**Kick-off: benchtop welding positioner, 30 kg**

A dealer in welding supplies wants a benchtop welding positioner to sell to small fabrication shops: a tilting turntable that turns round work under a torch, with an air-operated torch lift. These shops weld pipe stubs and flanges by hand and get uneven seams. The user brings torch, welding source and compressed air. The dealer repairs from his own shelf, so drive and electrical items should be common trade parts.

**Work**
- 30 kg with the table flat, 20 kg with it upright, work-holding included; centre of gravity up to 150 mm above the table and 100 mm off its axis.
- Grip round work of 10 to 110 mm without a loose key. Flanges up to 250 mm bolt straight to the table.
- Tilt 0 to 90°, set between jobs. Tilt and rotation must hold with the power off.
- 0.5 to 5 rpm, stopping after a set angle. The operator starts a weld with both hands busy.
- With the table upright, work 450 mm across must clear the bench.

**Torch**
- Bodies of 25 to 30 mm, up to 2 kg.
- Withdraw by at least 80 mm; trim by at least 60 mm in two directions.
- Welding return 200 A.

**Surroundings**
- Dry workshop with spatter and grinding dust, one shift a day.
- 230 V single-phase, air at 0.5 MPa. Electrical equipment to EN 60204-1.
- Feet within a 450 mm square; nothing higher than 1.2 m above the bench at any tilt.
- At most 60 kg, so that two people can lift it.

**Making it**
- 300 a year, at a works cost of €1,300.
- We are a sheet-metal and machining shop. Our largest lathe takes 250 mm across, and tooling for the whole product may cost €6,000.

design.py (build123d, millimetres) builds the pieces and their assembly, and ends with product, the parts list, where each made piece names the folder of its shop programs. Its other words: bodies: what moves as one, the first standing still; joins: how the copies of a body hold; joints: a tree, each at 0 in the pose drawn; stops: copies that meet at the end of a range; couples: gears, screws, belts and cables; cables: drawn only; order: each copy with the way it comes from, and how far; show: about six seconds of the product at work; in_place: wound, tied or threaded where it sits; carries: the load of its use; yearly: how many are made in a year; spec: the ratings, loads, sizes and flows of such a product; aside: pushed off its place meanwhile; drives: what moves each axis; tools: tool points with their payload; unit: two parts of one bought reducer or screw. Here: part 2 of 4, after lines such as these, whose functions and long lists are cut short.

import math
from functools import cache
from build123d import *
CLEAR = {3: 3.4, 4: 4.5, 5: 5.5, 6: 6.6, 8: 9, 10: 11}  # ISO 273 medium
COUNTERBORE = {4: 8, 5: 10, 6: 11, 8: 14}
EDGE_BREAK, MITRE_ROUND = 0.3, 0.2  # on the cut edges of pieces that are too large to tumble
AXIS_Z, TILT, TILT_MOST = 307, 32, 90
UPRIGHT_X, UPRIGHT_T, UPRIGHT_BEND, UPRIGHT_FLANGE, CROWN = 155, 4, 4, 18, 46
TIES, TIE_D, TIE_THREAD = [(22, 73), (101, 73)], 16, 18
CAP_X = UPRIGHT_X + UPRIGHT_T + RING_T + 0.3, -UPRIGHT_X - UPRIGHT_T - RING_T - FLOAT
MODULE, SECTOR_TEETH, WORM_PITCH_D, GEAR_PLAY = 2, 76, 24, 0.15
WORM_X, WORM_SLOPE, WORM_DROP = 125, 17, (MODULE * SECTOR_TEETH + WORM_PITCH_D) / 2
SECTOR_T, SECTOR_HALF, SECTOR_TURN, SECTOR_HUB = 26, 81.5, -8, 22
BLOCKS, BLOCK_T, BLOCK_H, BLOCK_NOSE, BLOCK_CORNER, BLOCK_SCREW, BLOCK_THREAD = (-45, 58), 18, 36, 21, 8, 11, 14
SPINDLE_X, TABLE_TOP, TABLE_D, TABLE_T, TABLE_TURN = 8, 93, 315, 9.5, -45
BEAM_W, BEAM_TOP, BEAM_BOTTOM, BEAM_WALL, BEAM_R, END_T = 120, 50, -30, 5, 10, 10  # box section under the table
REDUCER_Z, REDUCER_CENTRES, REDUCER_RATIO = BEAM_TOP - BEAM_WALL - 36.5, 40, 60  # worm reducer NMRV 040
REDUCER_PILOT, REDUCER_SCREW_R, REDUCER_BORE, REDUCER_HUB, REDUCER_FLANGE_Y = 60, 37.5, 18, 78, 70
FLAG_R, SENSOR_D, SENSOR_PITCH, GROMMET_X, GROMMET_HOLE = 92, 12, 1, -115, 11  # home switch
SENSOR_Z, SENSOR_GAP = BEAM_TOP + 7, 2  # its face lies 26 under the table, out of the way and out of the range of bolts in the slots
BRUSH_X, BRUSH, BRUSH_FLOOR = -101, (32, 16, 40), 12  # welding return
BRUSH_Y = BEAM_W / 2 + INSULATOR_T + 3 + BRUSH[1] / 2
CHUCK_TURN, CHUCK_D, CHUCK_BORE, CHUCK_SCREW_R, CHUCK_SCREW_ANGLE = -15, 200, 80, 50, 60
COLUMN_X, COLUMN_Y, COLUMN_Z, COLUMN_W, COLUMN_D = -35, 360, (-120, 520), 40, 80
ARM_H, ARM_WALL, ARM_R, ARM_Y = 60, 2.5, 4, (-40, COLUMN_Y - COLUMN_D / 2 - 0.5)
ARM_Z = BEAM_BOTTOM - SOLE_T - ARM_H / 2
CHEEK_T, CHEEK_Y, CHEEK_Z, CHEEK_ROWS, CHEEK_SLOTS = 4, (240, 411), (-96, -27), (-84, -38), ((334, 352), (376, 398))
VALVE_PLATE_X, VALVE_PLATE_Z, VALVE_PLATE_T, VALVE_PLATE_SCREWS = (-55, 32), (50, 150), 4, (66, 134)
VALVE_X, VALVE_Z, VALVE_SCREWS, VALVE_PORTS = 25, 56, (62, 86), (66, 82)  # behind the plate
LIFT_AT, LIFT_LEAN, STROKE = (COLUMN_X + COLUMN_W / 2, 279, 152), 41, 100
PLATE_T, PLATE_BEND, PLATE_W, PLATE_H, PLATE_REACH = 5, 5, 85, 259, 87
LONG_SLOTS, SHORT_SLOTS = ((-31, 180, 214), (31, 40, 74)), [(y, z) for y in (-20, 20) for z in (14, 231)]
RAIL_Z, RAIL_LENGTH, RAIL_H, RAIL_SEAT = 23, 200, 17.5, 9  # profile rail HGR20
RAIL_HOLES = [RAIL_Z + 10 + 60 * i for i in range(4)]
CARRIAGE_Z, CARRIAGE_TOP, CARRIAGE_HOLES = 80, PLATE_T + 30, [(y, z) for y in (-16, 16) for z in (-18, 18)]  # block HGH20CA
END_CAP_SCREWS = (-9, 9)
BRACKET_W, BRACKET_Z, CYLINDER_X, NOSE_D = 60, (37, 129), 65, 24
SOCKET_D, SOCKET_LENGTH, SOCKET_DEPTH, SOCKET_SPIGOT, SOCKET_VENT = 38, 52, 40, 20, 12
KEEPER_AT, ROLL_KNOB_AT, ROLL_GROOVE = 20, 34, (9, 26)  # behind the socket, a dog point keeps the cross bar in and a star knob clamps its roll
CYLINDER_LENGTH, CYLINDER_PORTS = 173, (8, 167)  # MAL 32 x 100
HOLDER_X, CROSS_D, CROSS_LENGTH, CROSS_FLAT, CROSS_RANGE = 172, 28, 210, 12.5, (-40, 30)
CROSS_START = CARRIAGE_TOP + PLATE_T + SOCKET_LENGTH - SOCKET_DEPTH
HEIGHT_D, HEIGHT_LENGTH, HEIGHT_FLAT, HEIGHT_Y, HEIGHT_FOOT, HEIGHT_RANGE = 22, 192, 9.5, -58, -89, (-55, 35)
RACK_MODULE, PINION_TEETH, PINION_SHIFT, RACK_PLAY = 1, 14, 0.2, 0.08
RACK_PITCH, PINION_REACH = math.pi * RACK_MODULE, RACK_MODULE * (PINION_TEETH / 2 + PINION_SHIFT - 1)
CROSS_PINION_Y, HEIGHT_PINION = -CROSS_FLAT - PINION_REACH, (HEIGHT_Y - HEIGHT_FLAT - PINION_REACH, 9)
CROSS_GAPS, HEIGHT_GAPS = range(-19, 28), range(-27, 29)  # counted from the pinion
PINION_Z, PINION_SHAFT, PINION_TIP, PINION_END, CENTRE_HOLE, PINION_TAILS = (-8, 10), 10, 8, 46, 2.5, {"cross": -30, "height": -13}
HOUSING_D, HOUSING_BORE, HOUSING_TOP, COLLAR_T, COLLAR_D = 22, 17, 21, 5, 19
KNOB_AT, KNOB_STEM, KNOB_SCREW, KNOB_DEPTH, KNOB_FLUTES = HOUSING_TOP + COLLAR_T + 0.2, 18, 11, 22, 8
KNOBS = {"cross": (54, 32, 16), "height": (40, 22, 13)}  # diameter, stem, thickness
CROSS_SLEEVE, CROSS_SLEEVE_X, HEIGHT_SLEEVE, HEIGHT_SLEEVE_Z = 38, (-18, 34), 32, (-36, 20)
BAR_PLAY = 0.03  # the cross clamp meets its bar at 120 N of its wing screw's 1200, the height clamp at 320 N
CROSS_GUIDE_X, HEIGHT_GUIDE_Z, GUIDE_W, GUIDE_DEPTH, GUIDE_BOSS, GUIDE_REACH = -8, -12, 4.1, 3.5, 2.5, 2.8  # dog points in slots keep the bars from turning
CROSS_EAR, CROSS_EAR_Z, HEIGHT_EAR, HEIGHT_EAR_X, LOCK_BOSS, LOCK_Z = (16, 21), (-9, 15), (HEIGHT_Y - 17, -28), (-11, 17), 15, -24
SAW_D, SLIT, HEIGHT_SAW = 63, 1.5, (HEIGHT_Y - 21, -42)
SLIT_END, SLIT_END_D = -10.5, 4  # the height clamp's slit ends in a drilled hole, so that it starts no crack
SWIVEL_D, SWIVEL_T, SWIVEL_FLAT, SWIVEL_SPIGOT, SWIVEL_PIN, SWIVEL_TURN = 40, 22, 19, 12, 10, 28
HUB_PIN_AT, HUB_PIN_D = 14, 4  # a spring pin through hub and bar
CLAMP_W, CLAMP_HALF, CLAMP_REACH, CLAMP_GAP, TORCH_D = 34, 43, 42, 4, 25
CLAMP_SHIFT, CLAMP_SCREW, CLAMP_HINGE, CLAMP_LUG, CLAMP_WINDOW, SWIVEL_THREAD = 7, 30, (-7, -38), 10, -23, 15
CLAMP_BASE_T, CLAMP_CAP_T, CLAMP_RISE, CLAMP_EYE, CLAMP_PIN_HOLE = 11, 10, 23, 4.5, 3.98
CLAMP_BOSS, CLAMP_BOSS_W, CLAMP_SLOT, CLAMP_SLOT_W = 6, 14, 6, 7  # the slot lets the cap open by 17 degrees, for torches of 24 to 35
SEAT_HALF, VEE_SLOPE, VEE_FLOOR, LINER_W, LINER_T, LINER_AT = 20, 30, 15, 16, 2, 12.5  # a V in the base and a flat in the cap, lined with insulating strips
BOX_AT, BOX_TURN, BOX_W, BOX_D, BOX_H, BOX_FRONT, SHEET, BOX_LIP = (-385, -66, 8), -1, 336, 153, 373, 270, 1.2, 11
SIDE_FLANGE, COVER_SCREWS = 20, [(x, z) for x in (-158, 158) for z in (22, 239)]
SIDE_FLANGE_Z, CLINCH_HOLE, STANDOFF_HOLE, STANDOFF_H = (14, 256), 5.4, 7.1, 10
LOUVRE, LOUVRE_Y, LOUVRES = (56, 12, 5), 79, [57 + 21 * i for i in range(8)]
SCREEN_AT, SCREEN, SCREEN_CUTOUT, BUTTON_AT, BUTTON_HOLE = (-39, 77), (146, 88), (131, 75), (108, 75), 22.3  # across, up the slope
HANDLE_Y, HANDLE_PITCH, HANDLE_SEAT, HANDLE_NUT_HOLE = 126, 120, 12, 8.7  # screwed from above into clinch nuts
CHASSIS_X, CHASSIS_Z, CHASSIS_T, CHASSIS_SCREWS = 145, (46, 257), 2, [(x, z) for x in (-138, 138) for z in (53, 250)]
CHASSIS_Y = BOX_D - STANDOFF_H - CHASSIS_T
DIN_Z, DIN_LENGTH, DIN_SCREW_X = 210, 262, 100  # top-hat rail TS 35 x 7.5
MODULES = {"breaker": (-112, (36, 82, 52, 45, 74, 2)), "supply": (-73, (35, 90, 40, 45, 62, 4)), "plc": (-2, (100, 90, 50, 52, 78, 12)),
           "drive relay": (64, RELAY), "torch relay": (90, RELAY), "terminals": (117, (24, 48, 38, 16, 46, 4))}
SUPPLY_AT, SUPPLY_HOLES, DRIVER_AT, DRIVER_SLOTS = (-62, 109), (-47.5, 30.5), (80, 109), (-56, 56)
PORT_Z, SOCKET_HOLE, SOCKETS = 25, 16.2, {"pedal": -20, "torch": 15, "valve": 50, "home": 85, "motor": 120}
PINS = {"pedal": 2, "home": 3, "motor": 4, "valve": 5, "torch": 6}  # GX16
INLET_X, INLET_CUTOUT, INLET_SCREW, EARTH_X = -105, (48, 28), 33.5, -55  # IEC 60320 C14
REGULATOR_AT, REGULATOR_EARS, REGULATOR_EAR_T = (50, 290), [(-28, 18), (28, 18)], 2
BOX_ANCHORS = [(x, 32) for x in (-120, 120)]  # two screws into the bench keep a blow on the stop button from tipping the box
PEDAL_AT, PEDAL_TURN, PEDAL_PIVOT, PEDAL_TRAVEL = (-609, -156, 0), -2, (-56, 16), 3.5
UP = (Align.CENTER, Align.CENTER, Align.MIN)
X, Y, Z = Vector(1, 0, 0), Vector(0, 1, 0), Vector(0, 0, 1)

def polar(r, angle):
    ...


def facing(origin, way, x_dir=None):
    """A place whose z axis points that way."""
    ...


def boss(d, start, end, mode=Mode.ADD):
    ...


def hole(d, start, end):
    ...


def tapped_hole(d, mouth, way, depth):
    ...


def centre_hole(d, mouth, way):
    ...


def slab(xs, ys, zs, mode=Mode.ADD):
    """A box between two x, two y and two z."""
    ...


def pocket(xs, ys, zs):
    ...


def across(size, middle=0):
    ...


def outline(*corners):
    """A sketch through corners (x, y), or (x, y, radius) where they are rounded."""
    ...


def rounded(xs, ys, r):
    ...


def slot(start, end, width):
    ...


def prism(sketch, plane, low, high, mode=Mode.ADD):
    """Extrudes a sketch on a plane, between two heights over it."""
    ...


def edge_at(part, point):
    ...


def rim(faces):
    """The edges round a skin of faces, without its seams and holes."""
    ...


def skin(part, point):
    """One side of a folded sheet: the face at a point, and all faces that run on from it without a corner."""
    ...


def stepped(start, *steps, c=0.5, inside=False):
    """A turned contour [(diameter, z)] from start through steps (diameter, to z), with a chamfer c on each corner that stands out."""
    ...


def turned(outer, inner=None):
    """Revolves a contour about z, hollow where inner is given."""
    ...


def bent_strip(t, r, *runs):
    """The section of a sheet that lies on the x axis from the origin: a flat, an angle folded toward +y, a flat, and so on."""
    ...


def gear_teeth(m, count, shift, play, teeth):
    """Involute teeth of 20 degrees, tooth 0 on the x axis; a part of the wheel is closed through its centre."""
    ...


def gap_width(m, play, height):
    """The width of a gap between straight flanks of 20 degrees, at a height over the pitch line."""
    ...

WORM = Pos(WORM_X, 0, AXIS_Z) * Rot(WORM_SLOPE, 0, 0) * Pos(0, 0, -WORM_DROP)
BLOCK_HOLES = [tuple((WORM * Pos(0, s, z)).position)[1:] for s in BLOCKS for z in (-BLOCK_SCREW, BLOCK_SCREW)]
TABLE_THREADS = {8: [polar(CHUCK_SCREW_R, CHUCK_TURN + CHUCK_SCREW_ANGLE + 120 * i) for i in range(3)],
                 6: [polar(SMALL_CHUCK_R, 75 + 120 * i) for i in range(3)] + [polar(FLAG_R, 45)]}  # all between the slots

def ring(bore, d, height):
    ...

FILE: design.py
def make_arm_cheek():
    (y0, y1), (z0, z1) = CHEEK_Y, CHEEK_Z
    low, high = across(ARM_H - 2 * ARM_R, ARM_Z)
    with BuildPart() as p:
        prism(outline((y0, low, 3), (ARM_Y[1], z0), (y1, z0, 4), (y1, z1, 4), (ARM_Y[1], z1), (y0, high, 3)), Plane.XY, 0, CHEEK_T)
        for z in CHEEK_ROWS:
            for a, b in CHEEK_SLOTS:
                prism(slot((a, z), (b, z), CLEAR[8]), Plane.XY, 0, CHEEK_T, Mode.SUBTRACT)
    return p.part


COLUMN_PORT = 6.8


def column_section():
    """Slotted profile 40 x 80, slot 8: the outline and its hollows as corner lists."""
    w, d = COLUMN_W / 2, COLUMN_D / 2
    half = [(4.1, 0), (4.1, 4.3), (10, 4.3), (10, 6.8), (4.3, 12.5)]  # across the slot, depth
    t_slot = [(-a, b) for a, b in half] + half[::-1]
    corner = lambda x, y, start: [(x + u, y + v) for u, v in (polar(3, start + 22.5 * i) for i in range(5))]
    side = [(w - b, y + a) for y in (-20, 20) for a, b in t_slot] + corner(w - 3, d - 3, 0) + [(-a, d - b) for a, b in t_slot] + corner(3 - w, d - 3, 90)
    middle = [(18, -8), (18, 8), (12, 8), (7.5, 12.5), (-7.5, 12.5), (-12, 8)]
    ports = [[(u, y + v) for u, v in (polar(COLUMN_PORT / 2, 15 * i) for i in range(24))] for y in (-20, 20)]
    corners = [[(sx * u, sy * v) for u, v in ((12, 32), (18, 32), (18, 37), (17, 38), (12, 38))] for sx in (-1, 1) for sy in (-1, 1)]
    return side + [(-x, -y) for x, y in side], [middle + [(-x, -y) for x, y in middle], *corners, *ports]


def make_column():
    outside, hollows = column_section()
    with BuildPart() as p:
        with BuildSketch():
            add(outline(*outside))
            for hollow in hollows[:-2]:
                add(outline(*hollow), mode=Mode.SUBTRACT)
            with Locations((0, -20), (0, 20)):
                Circle(COLUMN_PORT / 2, mode=Mode.SUBTRACT)
        extrude(amount=COLUMN_Z[1] - COLUMN_Z[0])
        chamfer(p.faces().sort_by(Axis.Z)[0].edges(), EDGE_BREAK)
    return p.part


def make_column_cap():
    with BuildPart() as p:
        prism(rounded(across(COLUMN_W), across(COLUMN_D), 3), Plane.XY, 0, 4)
        fillet(p.edges().group_by(Axis.Z)[-1], 1.5)
        for y in (-20, 20):
            boss(COLUMN_PORT + 0.08, (0, y, 0), (0, y, -10))
    return p.part


def make_slot_nut():
    """The column's face lies at z = 0, the slot runs along x; a sprung ball on the slot's floor keeps the nut where it is put."""
    half = [(3.95, -0.8), (3.95, -4.3), (8, -4.3), (8, -8.4), (6, -10.4)]
    with BuildPart() as p:
        prism(outline(*half, *[(-y, z) for y, z in half[::-1]]), Plane.YZ, -10, 10)
        Hole(4)
        with Locations((7, 0, -10)):
            Sphere(2.5)
    return p.part


def make_valve_plate():
    with BuildPart() as p:
        prism(rounded(VALVE_PLATE_X, VALVE_PLATE_Z, 4), Plane.XY, 0, VALVE_PLATE_T)
        with Locations(*[(COLUMN_X, z) for z in VALVE_PLATE_SCREWS]):
            Hole(CLEAR[8] / 2)
        with Locations(*[(VALVE_X, VALVE_Z + z) for z in VALVE_SCREWS]):
            Hole(CLEAR[4] / 2)
    return p.part


def make_valve():
    """5/2 valve on its base: supply from below, two elbows behind, silencers at the side."""
    with BuildPart() as p:
        prism(rounded(across(22), (0, 35), 2), Plane.XY, 0, 98)
        boss(14, (0, 17, 0), (0, 17, -14))
        hole(8, (0, 17, -14), (0, 17, -4))
        for z in VALVE_PORTS:
            boss(14, (0, 35, z), (0, 54, z))
            boss(14, (0, 47, z), (20, 47, z))
            hole(8, (20, 47, z), (10, 47, z))
            boss(11, (-11, 17, z - 30), (-24, 17, z - 30))
        for z in VALVE_SCREWS:
            hole(4, (0, 0, z), (0, 11, z))
        hole(9.7, (0, 54, VALVE_PORTS[0]), (0, 46, VALVE_PORTS[0]))  # for the pressure reducer
    return p.part


def make_pressure_reducer():
    """Sits in the elbow of the port that lowers the torch."""
    with BuildPart() as p:
        turned(stepped(-6, (9.7, 0), (16, 24), (10, 32), c=0.3))
    return p.part


def make_valve_coil():
    with BuildPart() as p:
        prism(rounded((-11, 17), (0, 30), 8), Plane.XY, 0, 32)
        fillet(p.edges().group_by(Axis.Z)[-1], 5)
        boss(14, (3, 15, 32), (3, 15, 38))
        slab((-34, -11), (4, 26), (3, 29))
        boss(10, (-24, 15, 3), (-24, 15, -5))
    return p.part


def angle_plate(x, z0, z1, width):
    """A plate that stands at x from z0 to z1, with its top folded out over the rail."""
    knee = PLATE_T + PLATE_BEND
    with BuildPart() as p:
        prism(bent_strip(PLATE_T, PLATE_BEND, z1 - z0 - knee, 90, PLATE_REACH - x - knee), Plane((x, 0, z0), x_dir=Z, z_dir=Y), *across(width))
        fillet(p.edges().filter_by(Axis.Z).group_by(Axis.X)[-1], 6)
        fillet(p.edges().filter_by(Axis.X).group_by(Axis.Z)[0], 3)
    return p.part


def make_lift_plate():
    with BuildPart() as p:
        add(angle_plate(0, 0, PLATE_H, PLATE_W))
        for y, a, b in LONG_SLOTS:
            prism(slot((y, a), (y, b), CLEAR[8]), Plane.YZ, 0, PLATE_T, Mode.SUBTRACT)
        for y, z in SHORT_SLOTS:
            prism(slot((y, z - 3), (y, z + 3), CLEAR[6]), Plane.YZ, 0, PLATE_T, Mode.SUBTRACT)
        for z in RAIL_HOLES:
            hole(5, (0, 0, z), (PLATE_T, 0, z))
        hole(NOSE_D + 0.5, (CYLINDER_X, 0, PLATE_H), (CYLINDER_X, 0, PLATE_H - PLATE_T))
    return p.part


def make_carriage_bracket():
    with BuildPart() as p:
        add(angle_plate(CARRIAGE_TOP, *BRACKET_Z, BRACKET_W))
        for (y, z), d in [((0, 0), SOCKET_SPIGOT + 0.2)] + [(at, CLEAR[5]) for at in CARRIAGE_HOLES]:
            hole(d, (CARRIAGE_TOP, y, CARRIAGE_Z + z), (CARRIAGE_TOP + PLATE_T, y, CARRIAGE_Z + z))
        hole(10.5, (CYLINDER_X, 0, BRACKET_Z[1]), (CYLINDER_X, 0, BRACKET_Z[1] - PLATE_T))
    return p.part


SOCKET_FLOOR = SOCKET_LENGTH - SOCKET_DEPTH
SOCKET = (stepped(-2, (SOCKET_SPIGOT, 0), (SOCKET_D, SOCKET_LENGTH)),
          [(SOCKET_VENT, -2), (SOCKET_VENT, SOCKET_FLOOR), (CROSS_D, SOCKET_FLOOR), (CROSS_D, SOCKET_LENGTH - 0.5), (CROSS_D + 1, SOCKET_LENGTH)])


def make_bar_socket():
    with BuildPart() as p:
        turned(*SOCKET)
        for d, z in ((6, KEEPER_AT), (8, ROLL_KNOB_AT)):
            hole(d, (0, 0, z), (SOCKET_D / 2, 0, z))
    return p.part


def make_roll_knob():
    """DIN 6336; the tip lies at z = 0."""
    with BuildPart() as p:
        turned(stepped(0, (8, 15), (18, 28), (40, 40), c=0.6))
        with PolarLocations(24, 7):
            Hole(7)
    return p.part


def rail_section(play=0):
    half = [(10, 0), (10, 4), (7.5, 6.5), (7.5, 9), (10, 11.5), (10, 14.5), (8, 15), (7.5, RAIL_H + play)]
    return outline(*[(h, y + play) for y, h in half], *[(h, -y - play) for y, h in half[::-1]])


def make_rail():
    with BuildPart() as p:
        prism(rail_section(), Plane.XY, 0, RAIL_LENGTH)
        for z in RAIL_HOLES:
            hole(6, (0, 0, z - RAIL_Z), (RAIL_H, 0, z - RAIL_Z))
            hole(9.5, (RAIL_SEAT, 0, z - RAIL_Z), (RAIL_H, 0, z - RAIL_Z))
    return p.part


def make_carriage():
    half = [(4.6, 22), (19, 22), (20, 21), (22, 21), (22, 22), (30, 22)]
    with BuildPart() as p:
        prism(outline(*half, *[(x, -y) for x, y in half[::-1]]), Plane.XY, *across(50.5))
        prism(rail_section(0.03), Plane.XY, *across(52), Mode.SUBTRACT)
        for y, z in CARRIAGE_HOLES:
            hole(5, (30, y, z), (22.5, y, z))
        for y in END_CAP_SCREWS:
            for side in (-1, 1):
                hole(3, (24, y, side * 25.25), (24, y, side * 19))
    return p.part


def make_carriage_end():
    with BuildPart() as p:
        prism(rounded((4.6, 29), across(43), 2), Plane.XY, 0, 11)
        prism(rounded((4.6, 28), across(42), 2), Plane.XY, 11, 13.5)
        prism(rail_section(0.05), Plane.XY, 0, 14, Mode.SUBTRACT)
        for side in (-1, 1):
            hole(4.5, (24, side * 22, 5.5), (24, side * 20, 5.5))
        for y in END_CAP_SCREWS:
            hole(CLEAR[3], (24, y, 0), (24, y, 14))
            hole(6.2, (24, y, 11), (24, y, 14))
    return p.part


HEAD_CAP, TAIL_CAP, ROD_SHOULDER = 16, 14, BRACKET_Z[1] - PLATE_H


def make_cylinder_barrel():
    return ring(32, 37, CYLINDER_LENGTH - HEAD_CAP - TAIL_CAP)


def make_cylinder_head():
    with BuildPart() as p:
        turned(stepped(-14, (NOSE_D, 0), (39, HEAD_CAP), (32, HEAD_CAP + 21)), [(12.04, -14), (12.04, HEAD_CAP + 21)])
        for side in (-1, 1):
            pocket(across(40), (side * 18, side * 25), (0, 8))
        pocket((18, 25), across(40), (0, HEAD_CAP))
        hole(9.7, (18, 0, CYLINDER_PORTS[0]), (10, 0, CYLINDER_PORTS[0]))  # G 1/8
        hole(3, (11, 0, CYLINDER_PORTS[0]), (11, 0, HEAD_CAP + 21))
    return p.part


def make_cylinder_tail():
    z, port = CYLINDER_LENGTH, CYLINDER_PORTS[1]
    with BuildPart() as p:
        turned(stepped(z - TAIL_CAP - 8, (32, z - TAIL_CAP), (39, z + 1), (NOSE_D, z + 27), c=1))
        for side in (-1, 1):
            pocket(across(30), (side * 8, side * 15), (z + 1, z + 27))
        hole(10, (0, -9, z + 16), (0, 9, z + 16))
        pocket((18, 25), across(40), (z - TAIL_CAP, z + 1))
        hole(9.7, (18, 0, port), (10, 0, port))  # G 1/8
        hole(3, (11, 0, port), (11, 0, z - TAIL_CAP - 8))
    return p.part


def make_piston_rod():
    top = CYLINDER_LENGTH - TAIL_CAP - 8 - STROKE
    with BuildPart() as p:
        turned(stepped(ROD_SHOULDER - 22, (10, ROD_SHOULDER), (12, HEAD_CAP + 21), (31.96, top), c=0.2))
        for side in (-1, 1):
            pocket(across(12), (side * 5, side * 7), (ROD_SHOULDER + 2, ROD_SHOULDER + 9))  # spanner flats
    return p.part


def make_throttle_stem():
    with BuildPart() as p:
        turned(stepped(-6, (9.7, 0), (9, 19), (5, 28), (7.5, 32), c=0.3))
        for z, d, h in ((0, 13, 4), (16, 10, 3), (21, 7, 3)):
            with BuildSketch(Plane.XY.offset(z)):
                RegularPolygon(d / 2, 6, major_radius=False)
            extrude(amount=h)
        hole(4, (0, 0, -6), (0, 0, 12))
        hole(4, (0, 0, 10), (5, 0, 10))
    return p.part


def make_throttle_elbow():
    with BuildPart() as p:
        turned(stepped(4, (14, 16)))
        boss(10, (0, 0, 10), (12, 0, 10))
        boss(14.5, (11, 0, 10), (24, 0, 10))
        boss(13, (24, 0, 10), (27, 0, 10))
        hole(9, (0, 0, 4), (0, 0, 16))
        hole(4, (0, 0, 10), (14, 0, 10))
        hole(8, (14, 0, 10), (27, 0, 10))
    return p.part


def make_cable_tie():
    with BuildPart() as p:
        prism(slot((-4.3, 0), (4.3, 0), 10.6), Plane.XY, *across(3))
        prism(slot((-4.3, 0), (4.3, 0), 8.6), Plane.XY, *across(3), Mode.SUBTRACT)
        slab((9, 13), across(4), across(4))
    return p.part


def make_cable_clip():
    with BuildPart() as p:
        slab(across(22), across(26), (0, 1.2))
        prism(rounded(across(20), (0, 12), 2), Plane.YZ, *across(10))
        prism(rounded(across(17), (1.2, 10.4), 1), Plane.YZ, *across(10), Mode.SUBTRACT)
    return p.part


# ---------------------------------------------------------------- torch holder
def rack(flat, flat_from, length, pinion, gaps):
    """A flat with rack teeth on the -y side of a bar along z; a gap lies at the pinion."""
    line, low, high = RACK_MODULE - flat, *(gap_width(RACK_MODULE, RACK_PLAY, h * RACK_MODULE) / 2 for h in (-1.25, 1.2))
    pocket(across(40), (-flat, -20), (flat_from, length))
    with BuildSketch() as teeth:
        with Locations(*[(line, pinion + k * RACK_PITCH) for k in gaps]):
            Polygon((1.25 * RACK_MODULE, -low), (1.25 * RACK_MODULE, low), (-1.2 * RACK_MODULE, high), (-1.2 * RACK_MODULE, -high), align=None)
    prism(teeth.sketch, Plane.YZ, -20, 20, Mode.SUBTRACT)


CROSS_BAR, CROSS_MESH, CROSS_FLAT_FROM = stepped(0, (CROSS_D - BAR_PLAY, CROSS_LENGTH), c=1), HOLDER_X - CROSS_START, 52
CROSS_GUIDE = [CROSS_MESH + CROSS_GUIDE_X + s for s in CROSS_RANGE]
CROSS_GROOVES = [(across(GUIDE_W, KEEPER_AT - SOCKET_FLOOR), CROSS_D - 2 * GUIDE_DEPTH), (across(ROLL_GROOVE[0], ROLL_KNOB_AT - SOCKET_FLOOR), ROLL_GROOVE[1])]
HEIGHT_BAR = stepped(-SWIVEL_PIN, (SWIVEL_SPIGOT - 0.03, 0), (HEIGHT_D - BAR_PLAY, HEIGHT_LENGTH), c=1)
HEIGHT_MESH, HEIGHT_FLAT_FROM = HEIGHT_PINION[1] - HEIGHT_FOOT, 8
HEIGHT_GUIDE = [HEIGHT_GUIDE_Z - HEIGHT_FOOT - s for s in HEIGHT_RANGE[::-1]]


def make_cross_bar():
    with BuildPart() as p:
        turned(CROSS_BAR)
        rack(CROSS_FLAT, CROSS_FLAT_FROM, CROSS_LENGTH, CROSS_MESH, CROSS_GAPS)
        prism(slot(*[(0, z) for z in CROSS_GUIDE], GUIDE_W), Plane.YZ, CROSS_D / 2 - GUIDE_DEPTH, CROSS_D, Mode.SUBTRACT)
        for (low, high), root in CROSS_GROOVES:
            revolve(Plane.XZ * outline((root / 2, low), (CROSS_D, low), (CROSS_D, high), (root / 2, high)), Axis.Z, mode=Mode.SUBTRACT)
    return p.part


def make_height_bar():
    with BuildPart() as p:
        turned(HEIGHT_BAR)
        rack(HEIGHT_FLAT, HEIGHT_FLAT_FROM, HEIGHT_LENGTH, HEIGHT_MESH, HEIGHT_GAPS)
        prism(slot(*[(0, z) for z in HEIGHT_GUIDE], GUIDE_W), Plane.YZ, -HEIGHT_D, GUIDE_DEPTH - HEIGHT_D / 2, Mode.SUBTRACT)
        hole(HUB_PIN_D, (0, -SWIVEL_SPIGOT, HUB_PIN_AT - SWIVEL_FLAT), (0, SWIVEL_SPIGOT, HUB_PIN_AT - SWIVEL_FLAT))
    return p.part


PINION_FLAT = (KNOB_AT + KNOB_SCREW - 4, KNOB_AT + KNOB_SCREW + 4), PINION_SHAFT / 2 - 0.7


def pinion_contour(which):
    tip = RACK_MODULE * (PINION_TEETH + 2 + 2 * PINION_SHIFT)
    return stepped(PINION_TAILS[which], (PINION_TIP - 0.05, PINION_Z[0]), (tip, PINION_Z[1]), (PINION_SHAFT - 0.04, PINION_END), c=0.3)


def pinion(which):
    with BuildPart() as p:
        prism(gear_teeth(RACK_MODULE, PINION_TEETH, PINION_SHIFT, RACK_PLAY, range(PINION_TEETH)), Plane.XY, *PINION_Z)
        turned([q for q in pinion_contour(which) if q[0] <= PINION_TIP])
        turned([q for q in pinion_contour(which) if PINION_TIP < q[0] <= PINION_SHAFT])
        pocket(across(PINION_SHAFT), (PINION_FLAT[1], PINION_SHAFT), PINION_FLAT[0])  # flat for the set screw
        centre_hole(CENTRE_HOLE, (0, 0, PINION_END), -Z)
    return p.part


def make_cross_pinion():
    return pinion("cross")


def make_height_pinion():
    return pinion("height")


PINION_BUSH = (stepped(PINION_Z[1] + 0.2, (HOUSING_BORE + 0.05, HOUSING_TOP), (COLLAR_D, HOUSING_TOP + COLLAR_T)),
               stepped(PINION_Z[1] + 0.2, (PINION_SHAFT, HOUSING_TOP + COLLAR_T), inside=True))


def make_pinion_bush():
    with BuildPart() as p:
        turned(*PINION_BUSH)
    return p.part


def knob_contour(which):
    d, stem, t = KNOBS[which]
    return [(KNOB_STEM - 1, 0), (KNOB_STEM, 0.5), (KNOB_STEM, stem), (d - 4, stem), (d, stem + 2), (d, stem + t - 2), (d - 4, stem + t)]


def knob_flutes(which):
    """Centres and diameter of the finger flutes."""
    return [polar(KNOBS[which][0] / 2 + 5.5, 360 * (i + 0.5) / KNOB_FLUTES) for i in range(KNOB_FLUTES)], 16


def knob(which):
    places, d = knob_flutes(which)
    with BuildPart() as p:
        turned(knob_contour(which))
        with Locations(*places):
            Hole(d / 2)
        hole(PINION_SHAFT, (0, 0, 0), (0, 0, KNOB_DEPTH))
        hole(4, (0, 0, KNOB_SCREW), (0, KNOB_STEM, KNOB_SCREW))
    return p.part


def make_cross_knob():
    return knob("cross")


def make_height_knob():
    return knob("height")


def cross_block_casting():
    """Two sleeves, two pinion housings and the ears, parted at x = 0."""
    (ear_x, ear_y), (y, z) = CROSS_EAR, HEIGHT_PINION
    with BuildPart() as p:
        boss(CROSS_SLEEVE, (CROSS_SLEEVE_X[0], 0, 0), (CROSS_SLEEVE_X[1], 0, 0))
        boss(HEIGHT_SLEEVE, (0, HEIGHT_Y, HEIGHT_SLEEVE_Z[0]), (0, HEIGHT_Y, HEIGHT_SLEEVE_Z[1]))
        boss(HOUSING_D, (0, CROSS_PINION_Y, PINION_TAILS["cross"] - 3), (0, CROSS_PINION_Y, HOUSING_TOP))
        boss(HOUSING_D - 0.4, (-HOUSING_TOP, y, z), (3 - PINION_TAILS["height"], y, z))
        slab(across(18), (HEIGHT_Y, CROSS_PINION_Y), (-14, HEIGHT_SLEEVE_Z[1]))
        prism(outline((-1, 10), (ear_x + 7, 10), (ear_x + 7, ear_y + 7, 6), (-1, ear_y + 7)), Plane.XY, *CROSS_EAR_Z)
        slab((CROSS_GUIDE_X - 7, 7), (CROSS_PINION_Y, 7), (-CROSS_SLEEVE / 2 - GUIDE_BOSS, -10))
        boss(14, (HEIGHT_EAR_X[0], *HEIGHT_EAR), (HEIGHT_EAR_X[1], *HEIGHT_EAR))
        boss(13, (0, HEIGHT_Y, HEIGHT_GUIDE_Z), (-HEIGHT_SLEEVE / 2 - GUIDE_BOSS, HEIGHT_Y, HEIGHT_GUIDE_Z))
        boss(13, (0, CROSS_PINION_Y, LOCK_Z), (LOCK_BOSS, CROSS_PINION_Y, LOCK_Z))
        web = [(x, y, 3) for x in (-9, 9) for y in (CROSS_PINION_Y - 6, HEIGHT_Y + 13)]
        for point in [(0, HEIGHT_Y - HEIGHT_SLEEVE / 2, -2), (-HEIGHT_SLEEVE / 2, HEIGHT_Y, -5), *web, (15, 17, CROSS_EAR_Z[0]), (15, 12, CROSS_EAR_Z[1])]:
            fillet(edge_at(p, point), 1.5)
        fillet(edge_at(p, (-6, -10, 16)), 1)
        fillet([edge_at(p, (9, CROSS_PINION_Y + side * 6.5, LOCK_Z)) for side in (-1, 1)], 1)
    return p.part


def make_cross_block():
    y, z = HEIGHT_PINION
    with BuildPart() as p:
        add(cross_block_casting())
        hole(CROSS_D, (-40, 0, 0), (40, 0, 0))
        hole(HEIGHT_D, (0, HEIGHT_Y, -40), (0, HEIGHT_Y, 40))
        hole(HOUSING_BORE, (0, CROSS_PINION_Y, PINION_Z[0] - 0.1), (0, CROSS_PINION_Y, 40))
        hole(PINION_TIP, (0, CROSS_PINION_Y, -40), (0, CROSS_PINION_Y, 0))
        hole(HOUSING_BORE, (0.1 - PINION_Z[0], y, z), (-40, y, z))
        hole(PINION_TIP, (0, y, z), (40, y, z))
        hole(6, (CROSS_GUIDE_X, 0, 0), (CROSS_GUIDE_X, 0, -30))
        hole(6, (0, HEIGHT_Y, HEIGHT_GUIDE_Z), (-30, HEIGHT_Y, HEIGHT_GUIDE_Z))
        hole(6, (0, CROSS_PINION_Y, LOCK_Z), (30, CROSS_PINION_Y, LOCK_Z))
        hole(6, (-20, *HEIGHT_EAR), (0, *HEIGHT_EAR))
        hole(CLEAR[6], (0, *HEIGHT_EAR), (20, *HEIGHT_EAR))
        hole(6, (*CROSS_EAR, CROSS_EAR_Z[0]), (*CROSS_EAR, 0))
        hole(CLEAR[6], (*CROSS_EAR, 0), (*CROSS_EAR, CROSS_EAR_Z[1]))
        pocket(CROSS_SLEEVE_X, (0, CROSS_SLEEVE), across(SLIT))  # slit from end to end
        hole(SAW_D, (-SLIT / 2, *HEIGHT_SAW), (SLIT / 2, *HEIGHT_SAW))
        hole(SLIT_END_D, (0, HEIGHT_Y, SLIT_END), (0, HEIGHT_Y - HEIGHT_SLEEVE, SLIT_END))
    return p.part


SWIVEL = stepped(-SWIVEL_T / 2, (SWIVEL_D, SWIVEL_T / 2), c=1), [(8.2, -SWIVEL_T / 2), (8.2, SWIVEL_T / 2)]


def make_swivel_hub():
    """The height bar enters from +x."""
    with BuildPart() as p:
        turned(*SWIVEL)
        pocket((SWIVEL_FLAT, SWIVEL_D), across(SWIVEL_D), across(SWIVEL_T))
        hole(SWIVEL_SPIGOT, (SWIVEL_FLAT, 0, 0), (SWIVEL_FLAT - SWIVEL_PIN - 1, 0, 0))
        hole(HUB_PIN_D, (HUB_PIN_AT, 0, -SWIVEL_T), (HUB_PIN_AT, 0, SWIVEL_T))
    return p.part


def make_hub_pin():
    """ISO 8752, as it springs against its hole."""
    with BuildPart() as p:
        turned(stepped(-10, (HUB_PIN_D + 0.04, 10), c=0.3))
        Hole(1.2)
        pocket((0, HUB_PIN_D), across(0.4), across(20))
    return p.part


VEE_APEX, CAP_FLOOR = (TORCH_D / 2 + LINER_T) / math.cos(math.radians(VEE_SLOPE)), -TORCH_D / 2 - LINER_T


def vee_flank(y):
    return y, (VEE_APEX - y) / math.tan(math.radians(VEE_SLOPE))


def clamp_half(side, t, *seat):
    """A jaw of the torch clamp in section (y, z), on one side of the torch's axis; the seat's corners are those above it."""
    g, back, top = side * CLAMP_GAP / 2, side * (CLAMP_GAP / 2 + t), side * CLAMP_RISE
    with BuildSketch() as s:
        add(outline((g, -CLAMP_HALF, 1), (back, -CLAMP_HALF, 3), (back, -21, 2), (top, -16, 2), (top, 16, 2), (back, 21, 2), (back, CLAMP_HALF, 3), (g, CLAMP_HALF, 1)))
        half = [(0, SEAT_HALF), *[(y, z, 1.5) for y, z in seat]]
        add(outline(*half, *[(y, -z, *r) for y, z, *r in half[::-1]]), mode=Mode.SUBTRACT)
    return s.sketch


SWIVEL_AT = Vector(0, CLAMP_REACH, -CLAMP_SHIFT)  # the swivel's face, from the torch's axis
CAP_BACK = -CLAMP_GAP / 2 - CLAMP_CAP_T


def clamp_base_casting(stock=0):
    y, z = CLAMP_HINGE
    with BuildPart() as p:
        prism(clamp_half(1, CLAMP_BASE_T, (VEE_APEX - SEAT_HALF * math.tan(math.radians(VEE_SLOPE)), SEAT_HALF), vee_flank(VEE_FLOOR)), Plane.YZ, *across(CLAMP_W))
        prism(outline((4, z - 4), (4, z + 4), (y - CLAMP_EYE, z + 4, 3), (y - CLAMP_EYE, z - 4, 3)), Plane.YZ, *across(CLAMP_LUG))
        boss(22, SWIVEL_AT + Y * (18 - CLAMP_REACH), SWIVEL_AT)
        boss(SWIVEL_D - 2, SWIVEL_AT - Y * 7, SWIVEL_AT + Y * stock)
        fillet(edge_at(p, SWIVEL_AT - Y * 7 - Z * 11), 2)
        fillet([edge_at(p, (x, CLAMP_RISE, -3)) for x in (-10, 10)], 2)
    return p.part


def clamp_window():
    return rounded(across(CLAMP_LUG + 0.6), (CLAMP_HINGE[1] + 5, CLAMP_WINDOW), 3.2)  # milled corners are round


def make_clamp_base():
    with BuildPart() as p:
        add(clamp_base_casting())
        tapped_hole(8, SWIVEL_AT, -Y, SWIVEL_THREAD)
        hole(6, (0, 0, CLAMP_SCREW), (0, 15, CLAMP_SCREW))
        prism(clamp_window(), Plane.XZ, -CLAMP_GAP / 2 - CLAMP_BASE_T, 0, Mode.SUBTRACT)
        hole(4.1, (-CLAMP_W, *CLAMP_HINGE), (CLAMP_W, *CLAMP_HINGE))
    return p.part


def clamp_cap_casting():
    with BuildPart() as p:
        prism(clamp_half(-1, CLAMP_CAP_T, (-5, SEAT_HALF), (CAP_FLOOR, LINER_W / 2 + 1)), Plane.YZ, *across(CLAMP_W))
        prism(slot((0, CLAMP_SCREW), (0, CLAMP_SCREW + CLAMP_SLOT - 1), CLAMP_BOSS_W), Plane.XZ, CLAMP_GAP, CLAMP_BOSS - CAP_BACK)
        fillet(edge_at(p, (0, CAP_BACK, CLAMP_SCREW - CLAMP_BOSS_W / 2)), 1)
    return p.part


def clamp_fork():
    return rounded(across(CLAMP_LUG + 0.6), (-CLAMP_HALF - 10, CLAMP_WINDOW), 3.2)


def make_clamp_cap():
    with BuildPart() as p:
        add(clamp_cap_casting())
        prism(clamp_fork(), Plane.XZ, 0, 20, Mode.SUBTRACT)
        prism(slot((0, CLAMP_SCREW), (0, CLAMP_SCREW + CLAMP_SLOT), CLAMP_SLOT_W), Plane.XZ, 0, CLAMP_RISE, Mode.SUBTRACT)
        hole(CLAMP_PIN_HOLE, (-CLAMP_W, *CLAMP_HINGE), (CLAMP_W, *CLAMP_HINGE))
    return p.part


def make_torch_liner():
    # Three strips, glued into the jaws, insulate the torch from the machine
    with BuildPart() as p:
        Box(CLAMP_W, LINER_W, LINER_T, align=UP)
    return p.part


def make_lock_lever():
    """The tip lies at z = 0, the arm points to +x."""
    with BuildPart() as p:
        turned([(5, 0), (6, 0.5), (6, 16), (8, 17)])
        with BuildLine():
            FilletPolyline((0, 0, 17), (0, 0, 40), (42, 0, 40), radius=5)
        with BuildSketch(Plane.XY.offset(17)):
            Circle(4)
        sweep()
        with Locations((44, 0, 40)):
            Sphere(8)
    return p.part


def wing_screw(d, length):
    """DIN 316."""
    with BuildPart() as p:
        turned(stepped(-length, (d, 0), (1.8 * d, 1.4 * d)))
        with BuildSketch(Plane.XZ):
            with Locations((-1.7 * d, 1.9 * d), (1.7 * d, 1.9 * d)):
                Circle(1.1 * d)
            Polygon((0, 0.3 * d), (2 * d, 1.1 * d), (1.2 * d, 2 * d), (0, 1.3 * d), (-1.2 * d, 2 * d), (-2 * d, 1.1 * d), align=None)
        extrude(amount=0.2 * d, both=True)
    return p.part


# ---------------------------------------------------------------- control box and pedal
SLOPE_RUN = BOX_H - BOX_FRONT
SLOPE = facing((0, SHEET, BOX_FRONT), (0, -1, 1), X)
REGULATOR_SCREWS = [(REGULATOR_AT[0] + x, REGULATOR_AT[1] + z) for x, z in REGULATOR_EARS]
SHELL_HOLES = ([(at, STANDOFF_HOLE) for at in CHASSIS_SCREWS] + [((x, PORT_Z), SOCKET_HOLE) for x in SOCKETS.values()] + [((EARTH_X, PORT_Z), 4)]
               + [((INLET_X + s * INLET_SCREW, PORT_Z), CLINCH_HOLE) for s in (-1, 1)] + [(at, CLINCH_HOLE) for at in REGULATOR_SCREWS])

def folded_shell():
    """Bottom, back, top and sloping panel from one sheet, with a lip at each end behind the cover."""
    square, slant = 2 * SHEET, 2 * SHEET * math.tan(math.radians(22.5))
    runs = (BOX_LIP - square, 90, BOX_D - SHEET - 2 * square, 90, BOX_H - 2 * square, 90, BOX_D - SHEET - SLOPE_RUN - square - slant, 45, SLOPE_RUN * math.sqrt(2) - 2 * slant, 45, BOX_LIP - slant)
    with BuildPart() as p:
        prism(bent_strip(SHEET, SHEET, *runs), Plane((0, SHEET, BOX_LIP), x_dir=-Z, z_dir=X), *across(BOX_W))
        prism(rounded(*map(across, SCREEN_CUTOUT, SCREEN_AT), 1), Plane(SLOPE), -2, 1, Mode.SUBTRACT)
        with Locations(SLOPE):
            hole(BUTTON_HOLE, (*BUTTON_AT, 1), (*BUTTON_AT, -2))
        for x in across(HANDLE_PITCH):
            hole(HANDLE_NUT_HOLE, (x, HANDLE_Y, BOX_H), (x, HANDLE_Y, BOX_H - SHEET))
        for at in BOX_ANCHORS:
            hole(CLEAR[6], (*at, 0), (*at, SHEET))
        for (x, z), d in SHELL_HOLES:
            hole(d, (x, BOX_D, z), (x, BOX_D - SHEET, z))
        prism(rounded(*map(across, INLET_CUTOUT, (INLET_X, PORT_Z)), 1), Plane.XZ, -BOX_D, SHEET - BOX_D, Mode.SUBTRACT)
    return p.part


def make_box_shell():
    with BuildPart() as p:
        add(folded_shell())
        chamfer(rim(skin(p.part, (0, BOX_D, BOX_H / 2))), EDGE_BREAK)
    return p.part


def side_corners():
    """The inside of the shell, as (y, z)."""
    t, skew = SHEET, SHEET * math.tan(math.radians(22.5))
    return [(2 * t, t), (BOX_D - t, t), (BOX_D - t, BOX_H - t), (t + SLOPE_RUN + skew, BOX_H - t), (2 * t, BOX_FRONT - skew)]


CORNER_RELIEF, BEND_RELIEF = 3, (3, 5)


def louvre():
    """A hood that opens toward -y."""
    length, w, h = LOUVRE
    with BuildPart() as p:
        prism(outline((-w / 2, 0), (w / 2, 0), (-w / 2, h)), Plane.YZ, *across(length))
        prism(outline((-length / 2, 0), (length / 2, 0), (length / 2 - h, h), (h - length / 2, h)), Plane.XZ, *across(w), Mode.INTERSECT)
        slab(across(length), across(w), (-SHEET, 0))
    return p.part


def box_side(side):
    """The outer face lies at x = 0; a flange at the front takes the cover's screws."""
    t, (z0, z1) = SHEET, SIDE_FLANGE_Z
    with BuildPart() as p:
        with BuildSketch(Plane.YZ):
            add(outline(*side_corners()))
            with Locations(*side_corners()):
                Circle(CORNER_RELIEF / 2, mode=Mode.SUBTRACT)
            add(outline((0, z0), (3 * t, z0), (3 * t, z1), (0, z1)), mode=Mode.SUBTRACT)
            with Locations((3 * t, z0 - BEND_RELIEF[0] / 2), (3 * t, z1 + BEND_RELIEF[0] / 2)):
                Rectangle(*BEND_RELIEF[::-1], mode=Mode.SUBTRACT)
        extrude(amount=-t)
        extrude(Plane((0, 3 * t, z0), x_dir=-Y, z_dir=-Z) * bent_strip(t, t, 0, 90, SIDE_FLANGE - 2 * t), amount=z1 - z0, dir=Z)
        with Locations(*[facing((0, LOUVRE_Y, z), X, Y) for z in LOUVRES]):
            add(louvre())
        with Locations(*[facing((-t, LOUVRE_Y, z), X, Y) for z in LOUVRES]):
            add(louvre(), mode=Mode.SUBTRACT)
        chamfer(p.edges().filter_by(Axis.Y).group_by(Axis.X)[-1], EDGE_BREAK)
        for x, z in COVER_SCREWS[2:]:
            hole(CLINCH_HOLE, (x - BOX_W / 2, 0, z), (x - BOX_W / 2, 3 * t, z))
        if side < 0:
            mirror(about=Plane.YZ, mode=Mode.REPLACE)
    return p.part


def make_right_side():
    return box_side(1)


def make_left_side():
    return box_side(-1)


def cover_blank():
    with BuildPart() as p:
        prism(rounded(across(BOX_W), (0, BOX_FRONT - 0.5), 1.5), Plane.XY, 0, SHEET)
        with Locations(*COVER_SCREWS):
            Hole(2.5)
    return p.part


def make_box_cover():
    with BuildPart() as p:
        add(cover_blank())
        chamfer(rim(p.faces().filter_by(Plane.XY)), EDGE_BREAK)
    return p.part


DIN_SCREWS = [(x, DIN_Z) for x in (-DIN_SCREW_X, DIN_SCREW_X)]
SUPPLY_SCREWS, DRIVER_SCREWS = ([(x + s, z) for s in holes] for (x, z), holes in ((SUPPLY_AT, SUPPLY_HOLES), (DRIVER_AT, DRIVER_SLOTS)))


def make_chassis_plate():
    with BuildPart() as p:
        prism(rounded(across(2 * CHASSIS_X), CHASSIS_Z, 3), Plane.XY, 0, CHASSIS_T)
        with Locations(*CHASSIS_SCREWS):
            Hole(2.5)
        with Locations(*SUPPLY_SCREWS):
            Hole(CLEAR[3] / 2)
        with Locations(*DIN_SCREWS, *DRIVER_SCREWS):
            Hole(CLINCH_HOLE / 2)
    return p.part


def make_din_rail():
    half = [(13.5, 0), (13.5, 6.5), (17.5, 6.5), (17.5, 7.5), (12.5, 7.5), (12.5, 1)]
    with BuildPart() as p:
        prism(outline(*half, *[(-y, z) for y, z in half[::-1]]), Plane.YZ, *across(DIN_LENGTH))
        with Locations((-DIN_SCREW_X, 0), (DIN_SCREW_X, 0)):
            Hole(2.6)
    return p.part


def din_module(width, height, low, crown, high, ways):
    """A housing that clips on the rail: terminals on two shoulders, a raised front."""
    with BuildPart() as p:
        slab(across(width), across(height), (4, low))
        slab(across(width), across(crown), (low, high))
        pocket(across(width), across(35), (6.5, 7.5))
        pocket(across(width), across(32), (0, 7.5))
        with Locations((0, 0, low)), GridLocations(width / ways, (height + crown) / 2, ways, 2):
            Cylinder(min(2.2, width / ways / 3), 6, mode=Mode.SUBTRACT)
    return p.part


def make_motor_supply():
    with BuildPart() as p:
        slab(across(159), across(97), (0, 30))
        pocket((-79.5, -64), (-30, 42), (16, 30))
        with Locations((8, 0, 30)), GridLocations(10, 30, 12, 3):
            Box(4, 22, 2, mode=Mode.SUBTRACT)
        for x in SUPPLY_HOLES:
            hole(3, (x, 0, 0), (x, 0, 4))
    return p.part


def make_motor_driver():
    with BuildPart() as p:
        slab(across(118), across(76), (0, 34))
        pocket(across(104), (26, 38), (24, 34))
        for y in range(-34, 36, 9):
            pocket(across(70), across(5, y), (0, 9))
        for x in DRIVER_SLOTS:
            pocket((x * 0.9, x * 1.1), across(76), (4, 34))
            prism(slot((x, 0), (x * 1.1, 0), CLEAR[4]), Plane.XY, 0, 4, Mode.SUBTRACT)
    return p.part


def make_screen():
    w, h = SCREEN_CUTOUT
    with BuildPart() as p:
        prism(rounded(*map(across, SCREEN), 3), Plane.XY, 0, 5)
        chamfer(p.edges().group_by(Axis.Z)[-1], 1.2)
        prism(rounded(across(w - 1), across(h - 1), 2), Plane.XY, -30, 0)
        pocket(across(130), across(61), (3.6, 5))
        for side in (-1, 1):
            pocket((side * (w / 2 - 3.5), side * w / 2), across(12), (-18, -12))
    return p.part


def make_screen_glass():
    with BuildPart() as p:
        slab(across(130), across(61), (3.6, 4.8))
        pocket(across(98), across(54), (4.5, 4.8))
        for y in (6, 12, 18):  # status lamps
            hole(3, (57, y, 4.5), (57, y, 4.8))
    return p.part


def make_screen_clip():
    x = SCREEN_CUTOUT[0] / 2
    with BuildPart() as p:
        prism(outline((x - 3.5, -12), (x - 0.5, -12), (x - 0.5, -SHEET), (x + 7, -SHEET), (x + 7, -18), (x - 3.5, -18)), Plane.XZ, *across(12))
    return p.part


def make_button_body():
    with BuildPart() as p:
        turned(stepped(-14, (22, 0), (30, 14), c=1))
        hole(14.1, (0, 0, 4), (0, 0, 14))
    return p.part


def make_button_head():
    with BuildPart() as p:
        boss(14, (0, 0, 8), (0, 0, 19))
        revolve(Plane.XZ * outline((0, 18), (18, 18, 1), (18, 29, 4), (8, 32, 20), (0, 32)), Axis.Z)
        with PolarLocations(18.6, 18):
            hole(2.4, (0, 0, 18), (0, 0, 30))
    return p.part


def make_button_contacts():
    with BuildPart() as p:
        boss(29, (0, 0, 0), (0, 0, -14))
        slab(across(30), across(37), (-14, -42))
        hole(22, (0, 0, 0), (0, 0, -14))
    return p.part


def make_handle():
    half = [(69, 0), (69, 20, 3), (52, 41, 4)], [(52, 0), (52, 22, 2), (45, 30, 2)]
    with BuildPart() as p:
        outer, inner = ([*h, *[(-x, *rest) for x, *rest in h[::-1]]] for h in half)
        prism(outline(*outer), Plane.XZ, *across(22))
        prism(outline(*inner), Plane.XZ, *across(22), Mode.SUBTRACT)
        chamfer([e for f in p.faces().filter_by(Plane.XZ) for e in f.edges() if e.center().Z > 1], 1.2)
        for x in across(HANDLE_PITCH):
            hole(CLEAR[6], (x, 0, 0), (x, 0, HANDLE_SEAT))
            hole(COUNTERBORE[6], (x, 0, HANDLE_SEAT), (x, 0, 41))
    return p.part


def panel_socket(name):
    """GX16; the panel's outer face lies at z = 0."""
    with BuildPart() as p:
        turned(stepped(-9, (16, 0), (19, 2), (16, 8)))
        hole(12, (0, 0, 2), (0, 0, 8))
        with PolarLocations(3.5, PINS[name]):
            boss(1.5, (0, 0, 2), (0, 0, 7))
    return p.part


def plug(name):
    with BuildPart() as p:
        turned(stepped(2, (19, 11), (15, 28), (13, 36)))
        hole(16, (0, 0, 2), (0, 0, 8))
        boss(11.8, (0, 0, 2.5), (0, 0, 8))
        with PolarLocations(3.5, PINS[name]):
            hole(1.6, (0, 0, 2), (0, 0, 8))
    return p.part


def make_socket_cap():
    with BuildPart() as p:
        turned(stepped(2, (19, 11)))
        hole(16, (0, 0, 2), (0, 0, 8))
    return p.part


def make_earth_lug():
    with BuildPart() as p:
        Cylinder(4.5, 1, align=UP)
        slab(across(6), (0, 12), (0, 1))
        slab(across(6), (6.5, 12), (0, 5))
        Hole(2.15)
    return p.part


def make_inlet():
    w, h = INLET_CUTOUT
    with BuildPart() as p:
        prism(rounded(across(2 * INLET_SCREW + 12), across(h + 4), 5), Plane.XY, 0, 3)
        prism(rounded(across(w - 0.6), across(h - 0.6), 2), Plane.XY, -50, 0)
        pocket((-21, 3), across(17), (-14, 3))
        slab((9, 20), across(18), (3, 6))
        for x in (-INLET_SCREW, INLET_SCREW):
            hole(CLEAR[4], (x, 0, 0), (x, 0, 3))
    return p.part


def make_regulator():
    """Its back lies at z = 0; knob above, bowl below, gauge in front, push-in fittings at the sides."""
    with BuildPart() as p:
        prism(rounded(across(40), across(36), 4), Plane.XY, 0, 42)
        boss(30, (0, 18, 21), (0, 55, 21))
        boss(32, (0, -18, 21), (0, -75, 21))
        boss(8, (0, -75, 21), (0, -88, 21))
        boss(40, (0, 0, 42), (0, 0, 60))
        boss(15, (-36, 0, 21), (36, 0, 21))
        prism(slot(*REGULATOR_EARS, 14), Plane.XY, 0, REGULATOR_EAR_T)
        for side, ear in zip((-1, 1), REGULATOR_EARS):
            hole(8, (side * 36, 0, 21), (side * 26, 0, 21))
            hole(CLEAR[4], (*ear, 0), (*ear, REGULATOR_EAR_T))
    return p.part


def pedal_plan(inset=0):
    half = [(25 - inset, inset - 76, 6), (34 - inset, -36, 60), (36 - inset, 62 - inset, 9)]
    return outline(*half, *[(-x, y, r) for x, y, r in half[::-1]])


def make_pedal_base():
    y, z = PEDAL_PIVOT
    with BuildPart() as p:
        prism(pedal_plan(-0.5), Plane.XY, 0, 4)
        for at in ((0, -82), (-32, 72), (32, 72)):
            prism(slot(at, (at[0] * 0.9, at[1] * 0.7), 15), Plane.XY, 0, 4)
            hole(5.5, (*at, 0), (*at, 4))
        prism(outline((-64, 4), (54, 4), (54, 38), (-30, 30), (-64, 21)), Plane.YZ, *across(46))
        boss(12, (0, 54, 24), (0, 74, 24))
        hole(5, (-30, y, z), (30, y, z))
    return p.part


PEDAL_TOP = [(-80, 26), (-36, 44), (45, 59), (66, 55)]


def make_pedal_tread():
    """A wedge with cross grooves in its toe and diamonds cut into its tread."""
    y, z = PEDAL_PIVOT
    with BuildPart() as p:
        prism(outline((-80, 4.6), (y, 4.6), (66, 12), PEDAL_TOP[3], (*PEDAL_TOP[2], 50), (*PEDAL_TOP[1], 40), PEDAL_TOP[0]), Plane.YZ, *across(80))
        prism(pedal_plan(), Plane.XY, 0, 70, Mode.INTERSECT)
        with BuildPart(mode=Mode.SUBTRACT):
            prism(outline((-80, 0), (66, 0), *[(a, b - 4) for a, b in PEDAL_TOP[::-1]]), Plane.YZ, *across(80))
            prism(pedal_plan(2.5), Plane.XY, 0, 70, Mode.INTERSECT)
        pocket(across(14), (55, 70), (0, 40))
        hole(5.1, (-40, y, z), (40, y, z))
        toe, tread = (Plane((0, *a), x_dir=X, z_dir=X.cross(Vector(0, *b) - Vector(0, *a))) for a, b in zip(PEDAL_TOP, PEDAL_TOP[1:3]))
        with BuildSketch(toe.offset(1)):
            for i in range(7):
                with Locations((0, 11 + 5 * i)):
                    SlotOverall(42 + 2.2 * i, 2.2)
        with BuildSketch(tread.offset(1)):
            with Locations((0, 50)):
                with GridLocations(13, 20, 5, 5), Locations((0, 0), (6.5, 10)):
                    Polygon((5, 0), (0, 7.7), (-5, 0), (0, -7.7), align=None)
                Rectangle(60, 86, mode=Mode.INTERSECT)
        extrude(amount=-2.4, mode=Mode.SUBTRACT)
    return p.part


def make_pedal_pin():
    with BuildPart() as p:
        turned(stepped(-33, (8.5, -30.7), (5, 30.7), (8.5, 33), c=1))
    return p.part


# ---------------------------------------------------------------- standard parts
def hexagon(flats, low, high, mode=Mode.ADD):
    with BuildSketch() as s:
        RegularPolygon(flats / 2, 6, major_radius=False)
    prism(s.sketch, Plane.XY, low, high, mode)


@cache
def cap_screw(d, length):
    """ISO 4762."""
    head, key = {4: (7, 3), 5: (8.5, 4), 6: (10, 5), 8: (13, 6)}[d]
    with BuildPart() as p:
        turned([(d - 1.2, -length), (d, 0.6 - length), (d, 0), (head, 0), (head, 0.9 * d), (head - 0.18 * d, d)])
        hexagon(key, 0.45 * d, d, Mode.SUBTRACT)
    return p.part


def countersunk_screw(length):
    """ISO 10642 M8."""
    with BuildPart() as p:
        turned([(6.4, -length), (8, 0.8 - length), (8, -4.96), (17.92, 0)])
        hexagon(5, -3.5, 0, Mode.SUBTRACT)
    return p.part


@cache
def pan_screw(length, d=4):
    """ISO 7045."""
    head, height = {3: (5.6, 2.4), 4: (8, 3.1)}[d]
    with BuildPart() as p:
        turned([(d - 0.9, -length), (d, 0.5 - length), (d, 0), (head, 0), (head, 0.45 * height), (0.6 * head, height)])
        pocket(across(d), across(0.9), (1.3, height))
        pocket(across(0.9), across(d), (1.3, height))
    return p.part


def set_screw(d, length):
    """ISO 4026."""
    with BuildPart() as p:
        turned([(d - 1.2, -length), (d, 0.6 - length), (d, 0)])
        hexagon(d / 2, -0.4 * length, 0, Mode.SUBTRACT)
    return p.part


def make_guide_screw():
    """ISO 4028 M6 x 10; the tip of its dog point lies at z = 0."""
    with BuildPart() as p:
        turned([(3.6, 0), (4, 0.2), (4, 3), (4.8, 3), (6, 3.6), (6, 10)])
        hexagon(3, 6.5, 10, Mode.SUBTRACT)
    return p.part


def nut(d, flats, height):
    with BuildPart() as p:
        hexagon(flats, 0, height)
        Hole(d / 2)
    return p.part


def make_weld_nut():
    """DIN 928 M8."""
    with BuildPart() as p:
        Box(14, 14, 6.5, align=UP)
        Hole(4)
    return p.part


def round_part(contour, bore=0):
    with BuildPart() as p:
        turned(contour)
        if bore:
            Hole(bore / 2)
    return p.part


# ---------------------------------------------------------------- places
HEAD = Pos(0, 0, AXIS_Z) * Rot(TILT, 0, 0)
SPINDLE_AXIS = HEAD * Pos(SPINDLE_X, 0, 0)
TURNING = SPINDLE_AXIS * Rot(0, 0, TABLE_TURN)
TABLE = TURNING * Pos(0, 0, TABLE_TOP)
CHUCK = TABLE * Rot(0, 0, CHUCK_TURN)
REDUCER = SPINDLE_AXIS * Pos(0, 0, REDUCER_Z)
MOTOR = REDUCER * facing((-REDUCER_CENTRES, REDUCER_FLANGE_Y, 0), -Y, Z)
INPUT = REDUCER * facing((-REDUCER_CENTRES, 0, 0), Y, Z)
SECTOR = HEAD * Rot(SECTOR_TURN, 0, 0) * facing((WORM_X, 0, 0), X, -Z)
MESH = (TILT + SECTOR_TURN - WORM_SLOPE) * SECTOR_TEETH  # the worm's turn that brings its groove to a tooth
WORM_AXIS = WORM * facing((0, 0, 0), Y, Z) * Rot(0, 0, -MESH)
PIVOTS = [facing((s * (UPRIGHT_X + UPRIGHT_T), 0, AXIS_Z), X * s, -Z) for s in (1, -1)]
CAPS = [facing((x, 0, AXIS_Z), X * s) for x, s in zip(CAP_X, (1, -1))]
TIE_SEATS = [facing((s * (UPRIGHT_X + UPRIGHT_T), *at), X * s) for s in (1, -1) for at in TIES]
BLOCK_SEATS = [facing((UPRIGHT_X + UPRIGHT_T, *at), X) for at in BLOCK_HOLES]  # the backlash is set within the play of these four screws
BLOCK_PLACES = [WORM * facing((0, s, 0), Y * way, X) for s, way in zip(BLOCKS, (1, -1))]
BRAKE = WORM * facing((0, BLOCKS[1] + BLOCK_T / 2, 0), Y, X)
INSULATOR = HEAD * facing((BRUSH_X, BEAM_W / 2, 0), Y, -X)
BRUSH_AXIS = HEAD * Pos(BRUSH_X, BRUSH_Y, 0)
STUD = BRUSH_AXIS * facing((0, -BRUSH[1] / 2, -17), Y, -X)
SENSOR = SPINDLE_AXIS * Pos(-FLAG_R, 0, SENSOR_Z)
FLAG = TABLE * facing((*TABLE_THREADS[6][-1], -TABLE_T), -Z)
COLUMN = HEAD * Pos(COLUMN_X, COLUMN_Y, 0)
VALVE = HEAD * Pos(VALVE_X, COLUMN_Y + COLUMN_D / 2 + VALVE_PLATE_T, VALVE_Z)
LIFT = HEAD * Pos(LIFT_AT) * Rot(-LIFT_LEAN, 0, 0)
CARRIAGE = LIFT * Pos(PLATE_T, 0, CARRIAGE_Z)
CARRIAGE_SEATS = [LIFT * facing((CARRIAGE_TOP + PLATE_T, y, CARRIAGE_Z + z), X) for y, z in CARRIAGE_HOLES]
CYLINDER = LIFT * Pos(CYLINDER_X, 0, PLATE_H)
THROTTLES = [CYLINDER * facing((18, 0, z), X, way) for z, way in zip(CYLINDER_PORTS, ((0, -1, 6), (0, 6, -1)))]
SOCKET_PLACE = LIFT * facing((CARRIAGE_TOP + PLATE_T, 0, CARRIAGE_Z), X, Y)
HOLDER = LIFT * Pos(HOLDER_X, 0, CARRIAGE_Z)
GUIDES = [HOLDER * facing((CROSS_GUIDE_X, 0, GUIDE_REACH - CROSS_D / 2), -Z), HOLDER * facing((GUIDE_REACH - HEIGHT_D / 2, HEIGHT_Y, HEIGHT_GUIDE_Z), -X),
          SOCKET_PLACE * facing((CROSS_D / 2 - GUIDE_REACH, 0, KEEPER_AT), X)]
PINIONS = [HOLDER * facing((0, CROSS_PINION_Y, 0), Z, Y), HOLDER * facing((0, *HEIGHT_PINION), -X, Y)]
SWIVEL_HUB = HOLDER * facing((0, HEIGHT_Y, HEIGHT_FOOT - SWIVEL_FLAT), Y, Z)
CLAMP = HOLDER * Pos(0, HEIGHT_Y - SWIVEL_T / 2, HEIGHT_FOOT - SWIVEL_FLAT) * Rot(0, -SWIVEL_TURN, 0) * Pos(-SWIVEL_AT)
LINERS = [*[CLAMP * Pos(0, VEE_APEX, 0) * Rot(90 + s * VEE_SLOPE, 0, 0) * Pos(0, s * LINER_AT, 0) for s in (1, -1)], CLAMP * facing((0, CAP_FLOOR, 0), Y, X)]
BOX = Pos(BOX_AT) * Rot(0, 0, BOX_TURN)
CHASSIS = BOX * facing((0, CHASSIS_Y, 0), -Y, X)
SCREEN_PLACE, BUTTON = BOX * SLOPE * Pos(SCREEN_AT), BOX * SLOPE * Pos(BUTTON_AT)
REGULATOR = BOX * facing((REGULATOR_AT[0], BOX_D, REGULATOR_AT[1]), Y, -X)
EARTHS = [BOX * facing((EARTH_X, BOX_D - SHEET, PORT_Z), -Y, X), BOX * facing((EARTH_X, SHEET, 2 * PORT_Z), Y, X)]  # bare spots on shell and cover
PEDAL = Pos(PEDAL_AT) * Rot(0, 0, PEDAL_TURN)


def on_back(x, z, depth=0, way=Y):
    return BOX * facing((x, BOX_D - depth, z), way, X)


def on_rail(name):
    return CHASSIS * Pos(MODULES[name][0], DIN_Z)


def lift_screw(y, slot_y):
    """Where a long slot of the lift plate crosses a slot of the column, on the column's side."""
    c, s = polar(1, LIFT_LEAN)
    z = (slot_y - LIFT_AT[1] - y * c) / s
    return slot_y, LIFT_AT[2] + z * c - y * s


def column_face(side, y, z):
    return HEAD * facing((COLUMN_X + side * COLUMN_W / 2, y, z), X * side, Z)
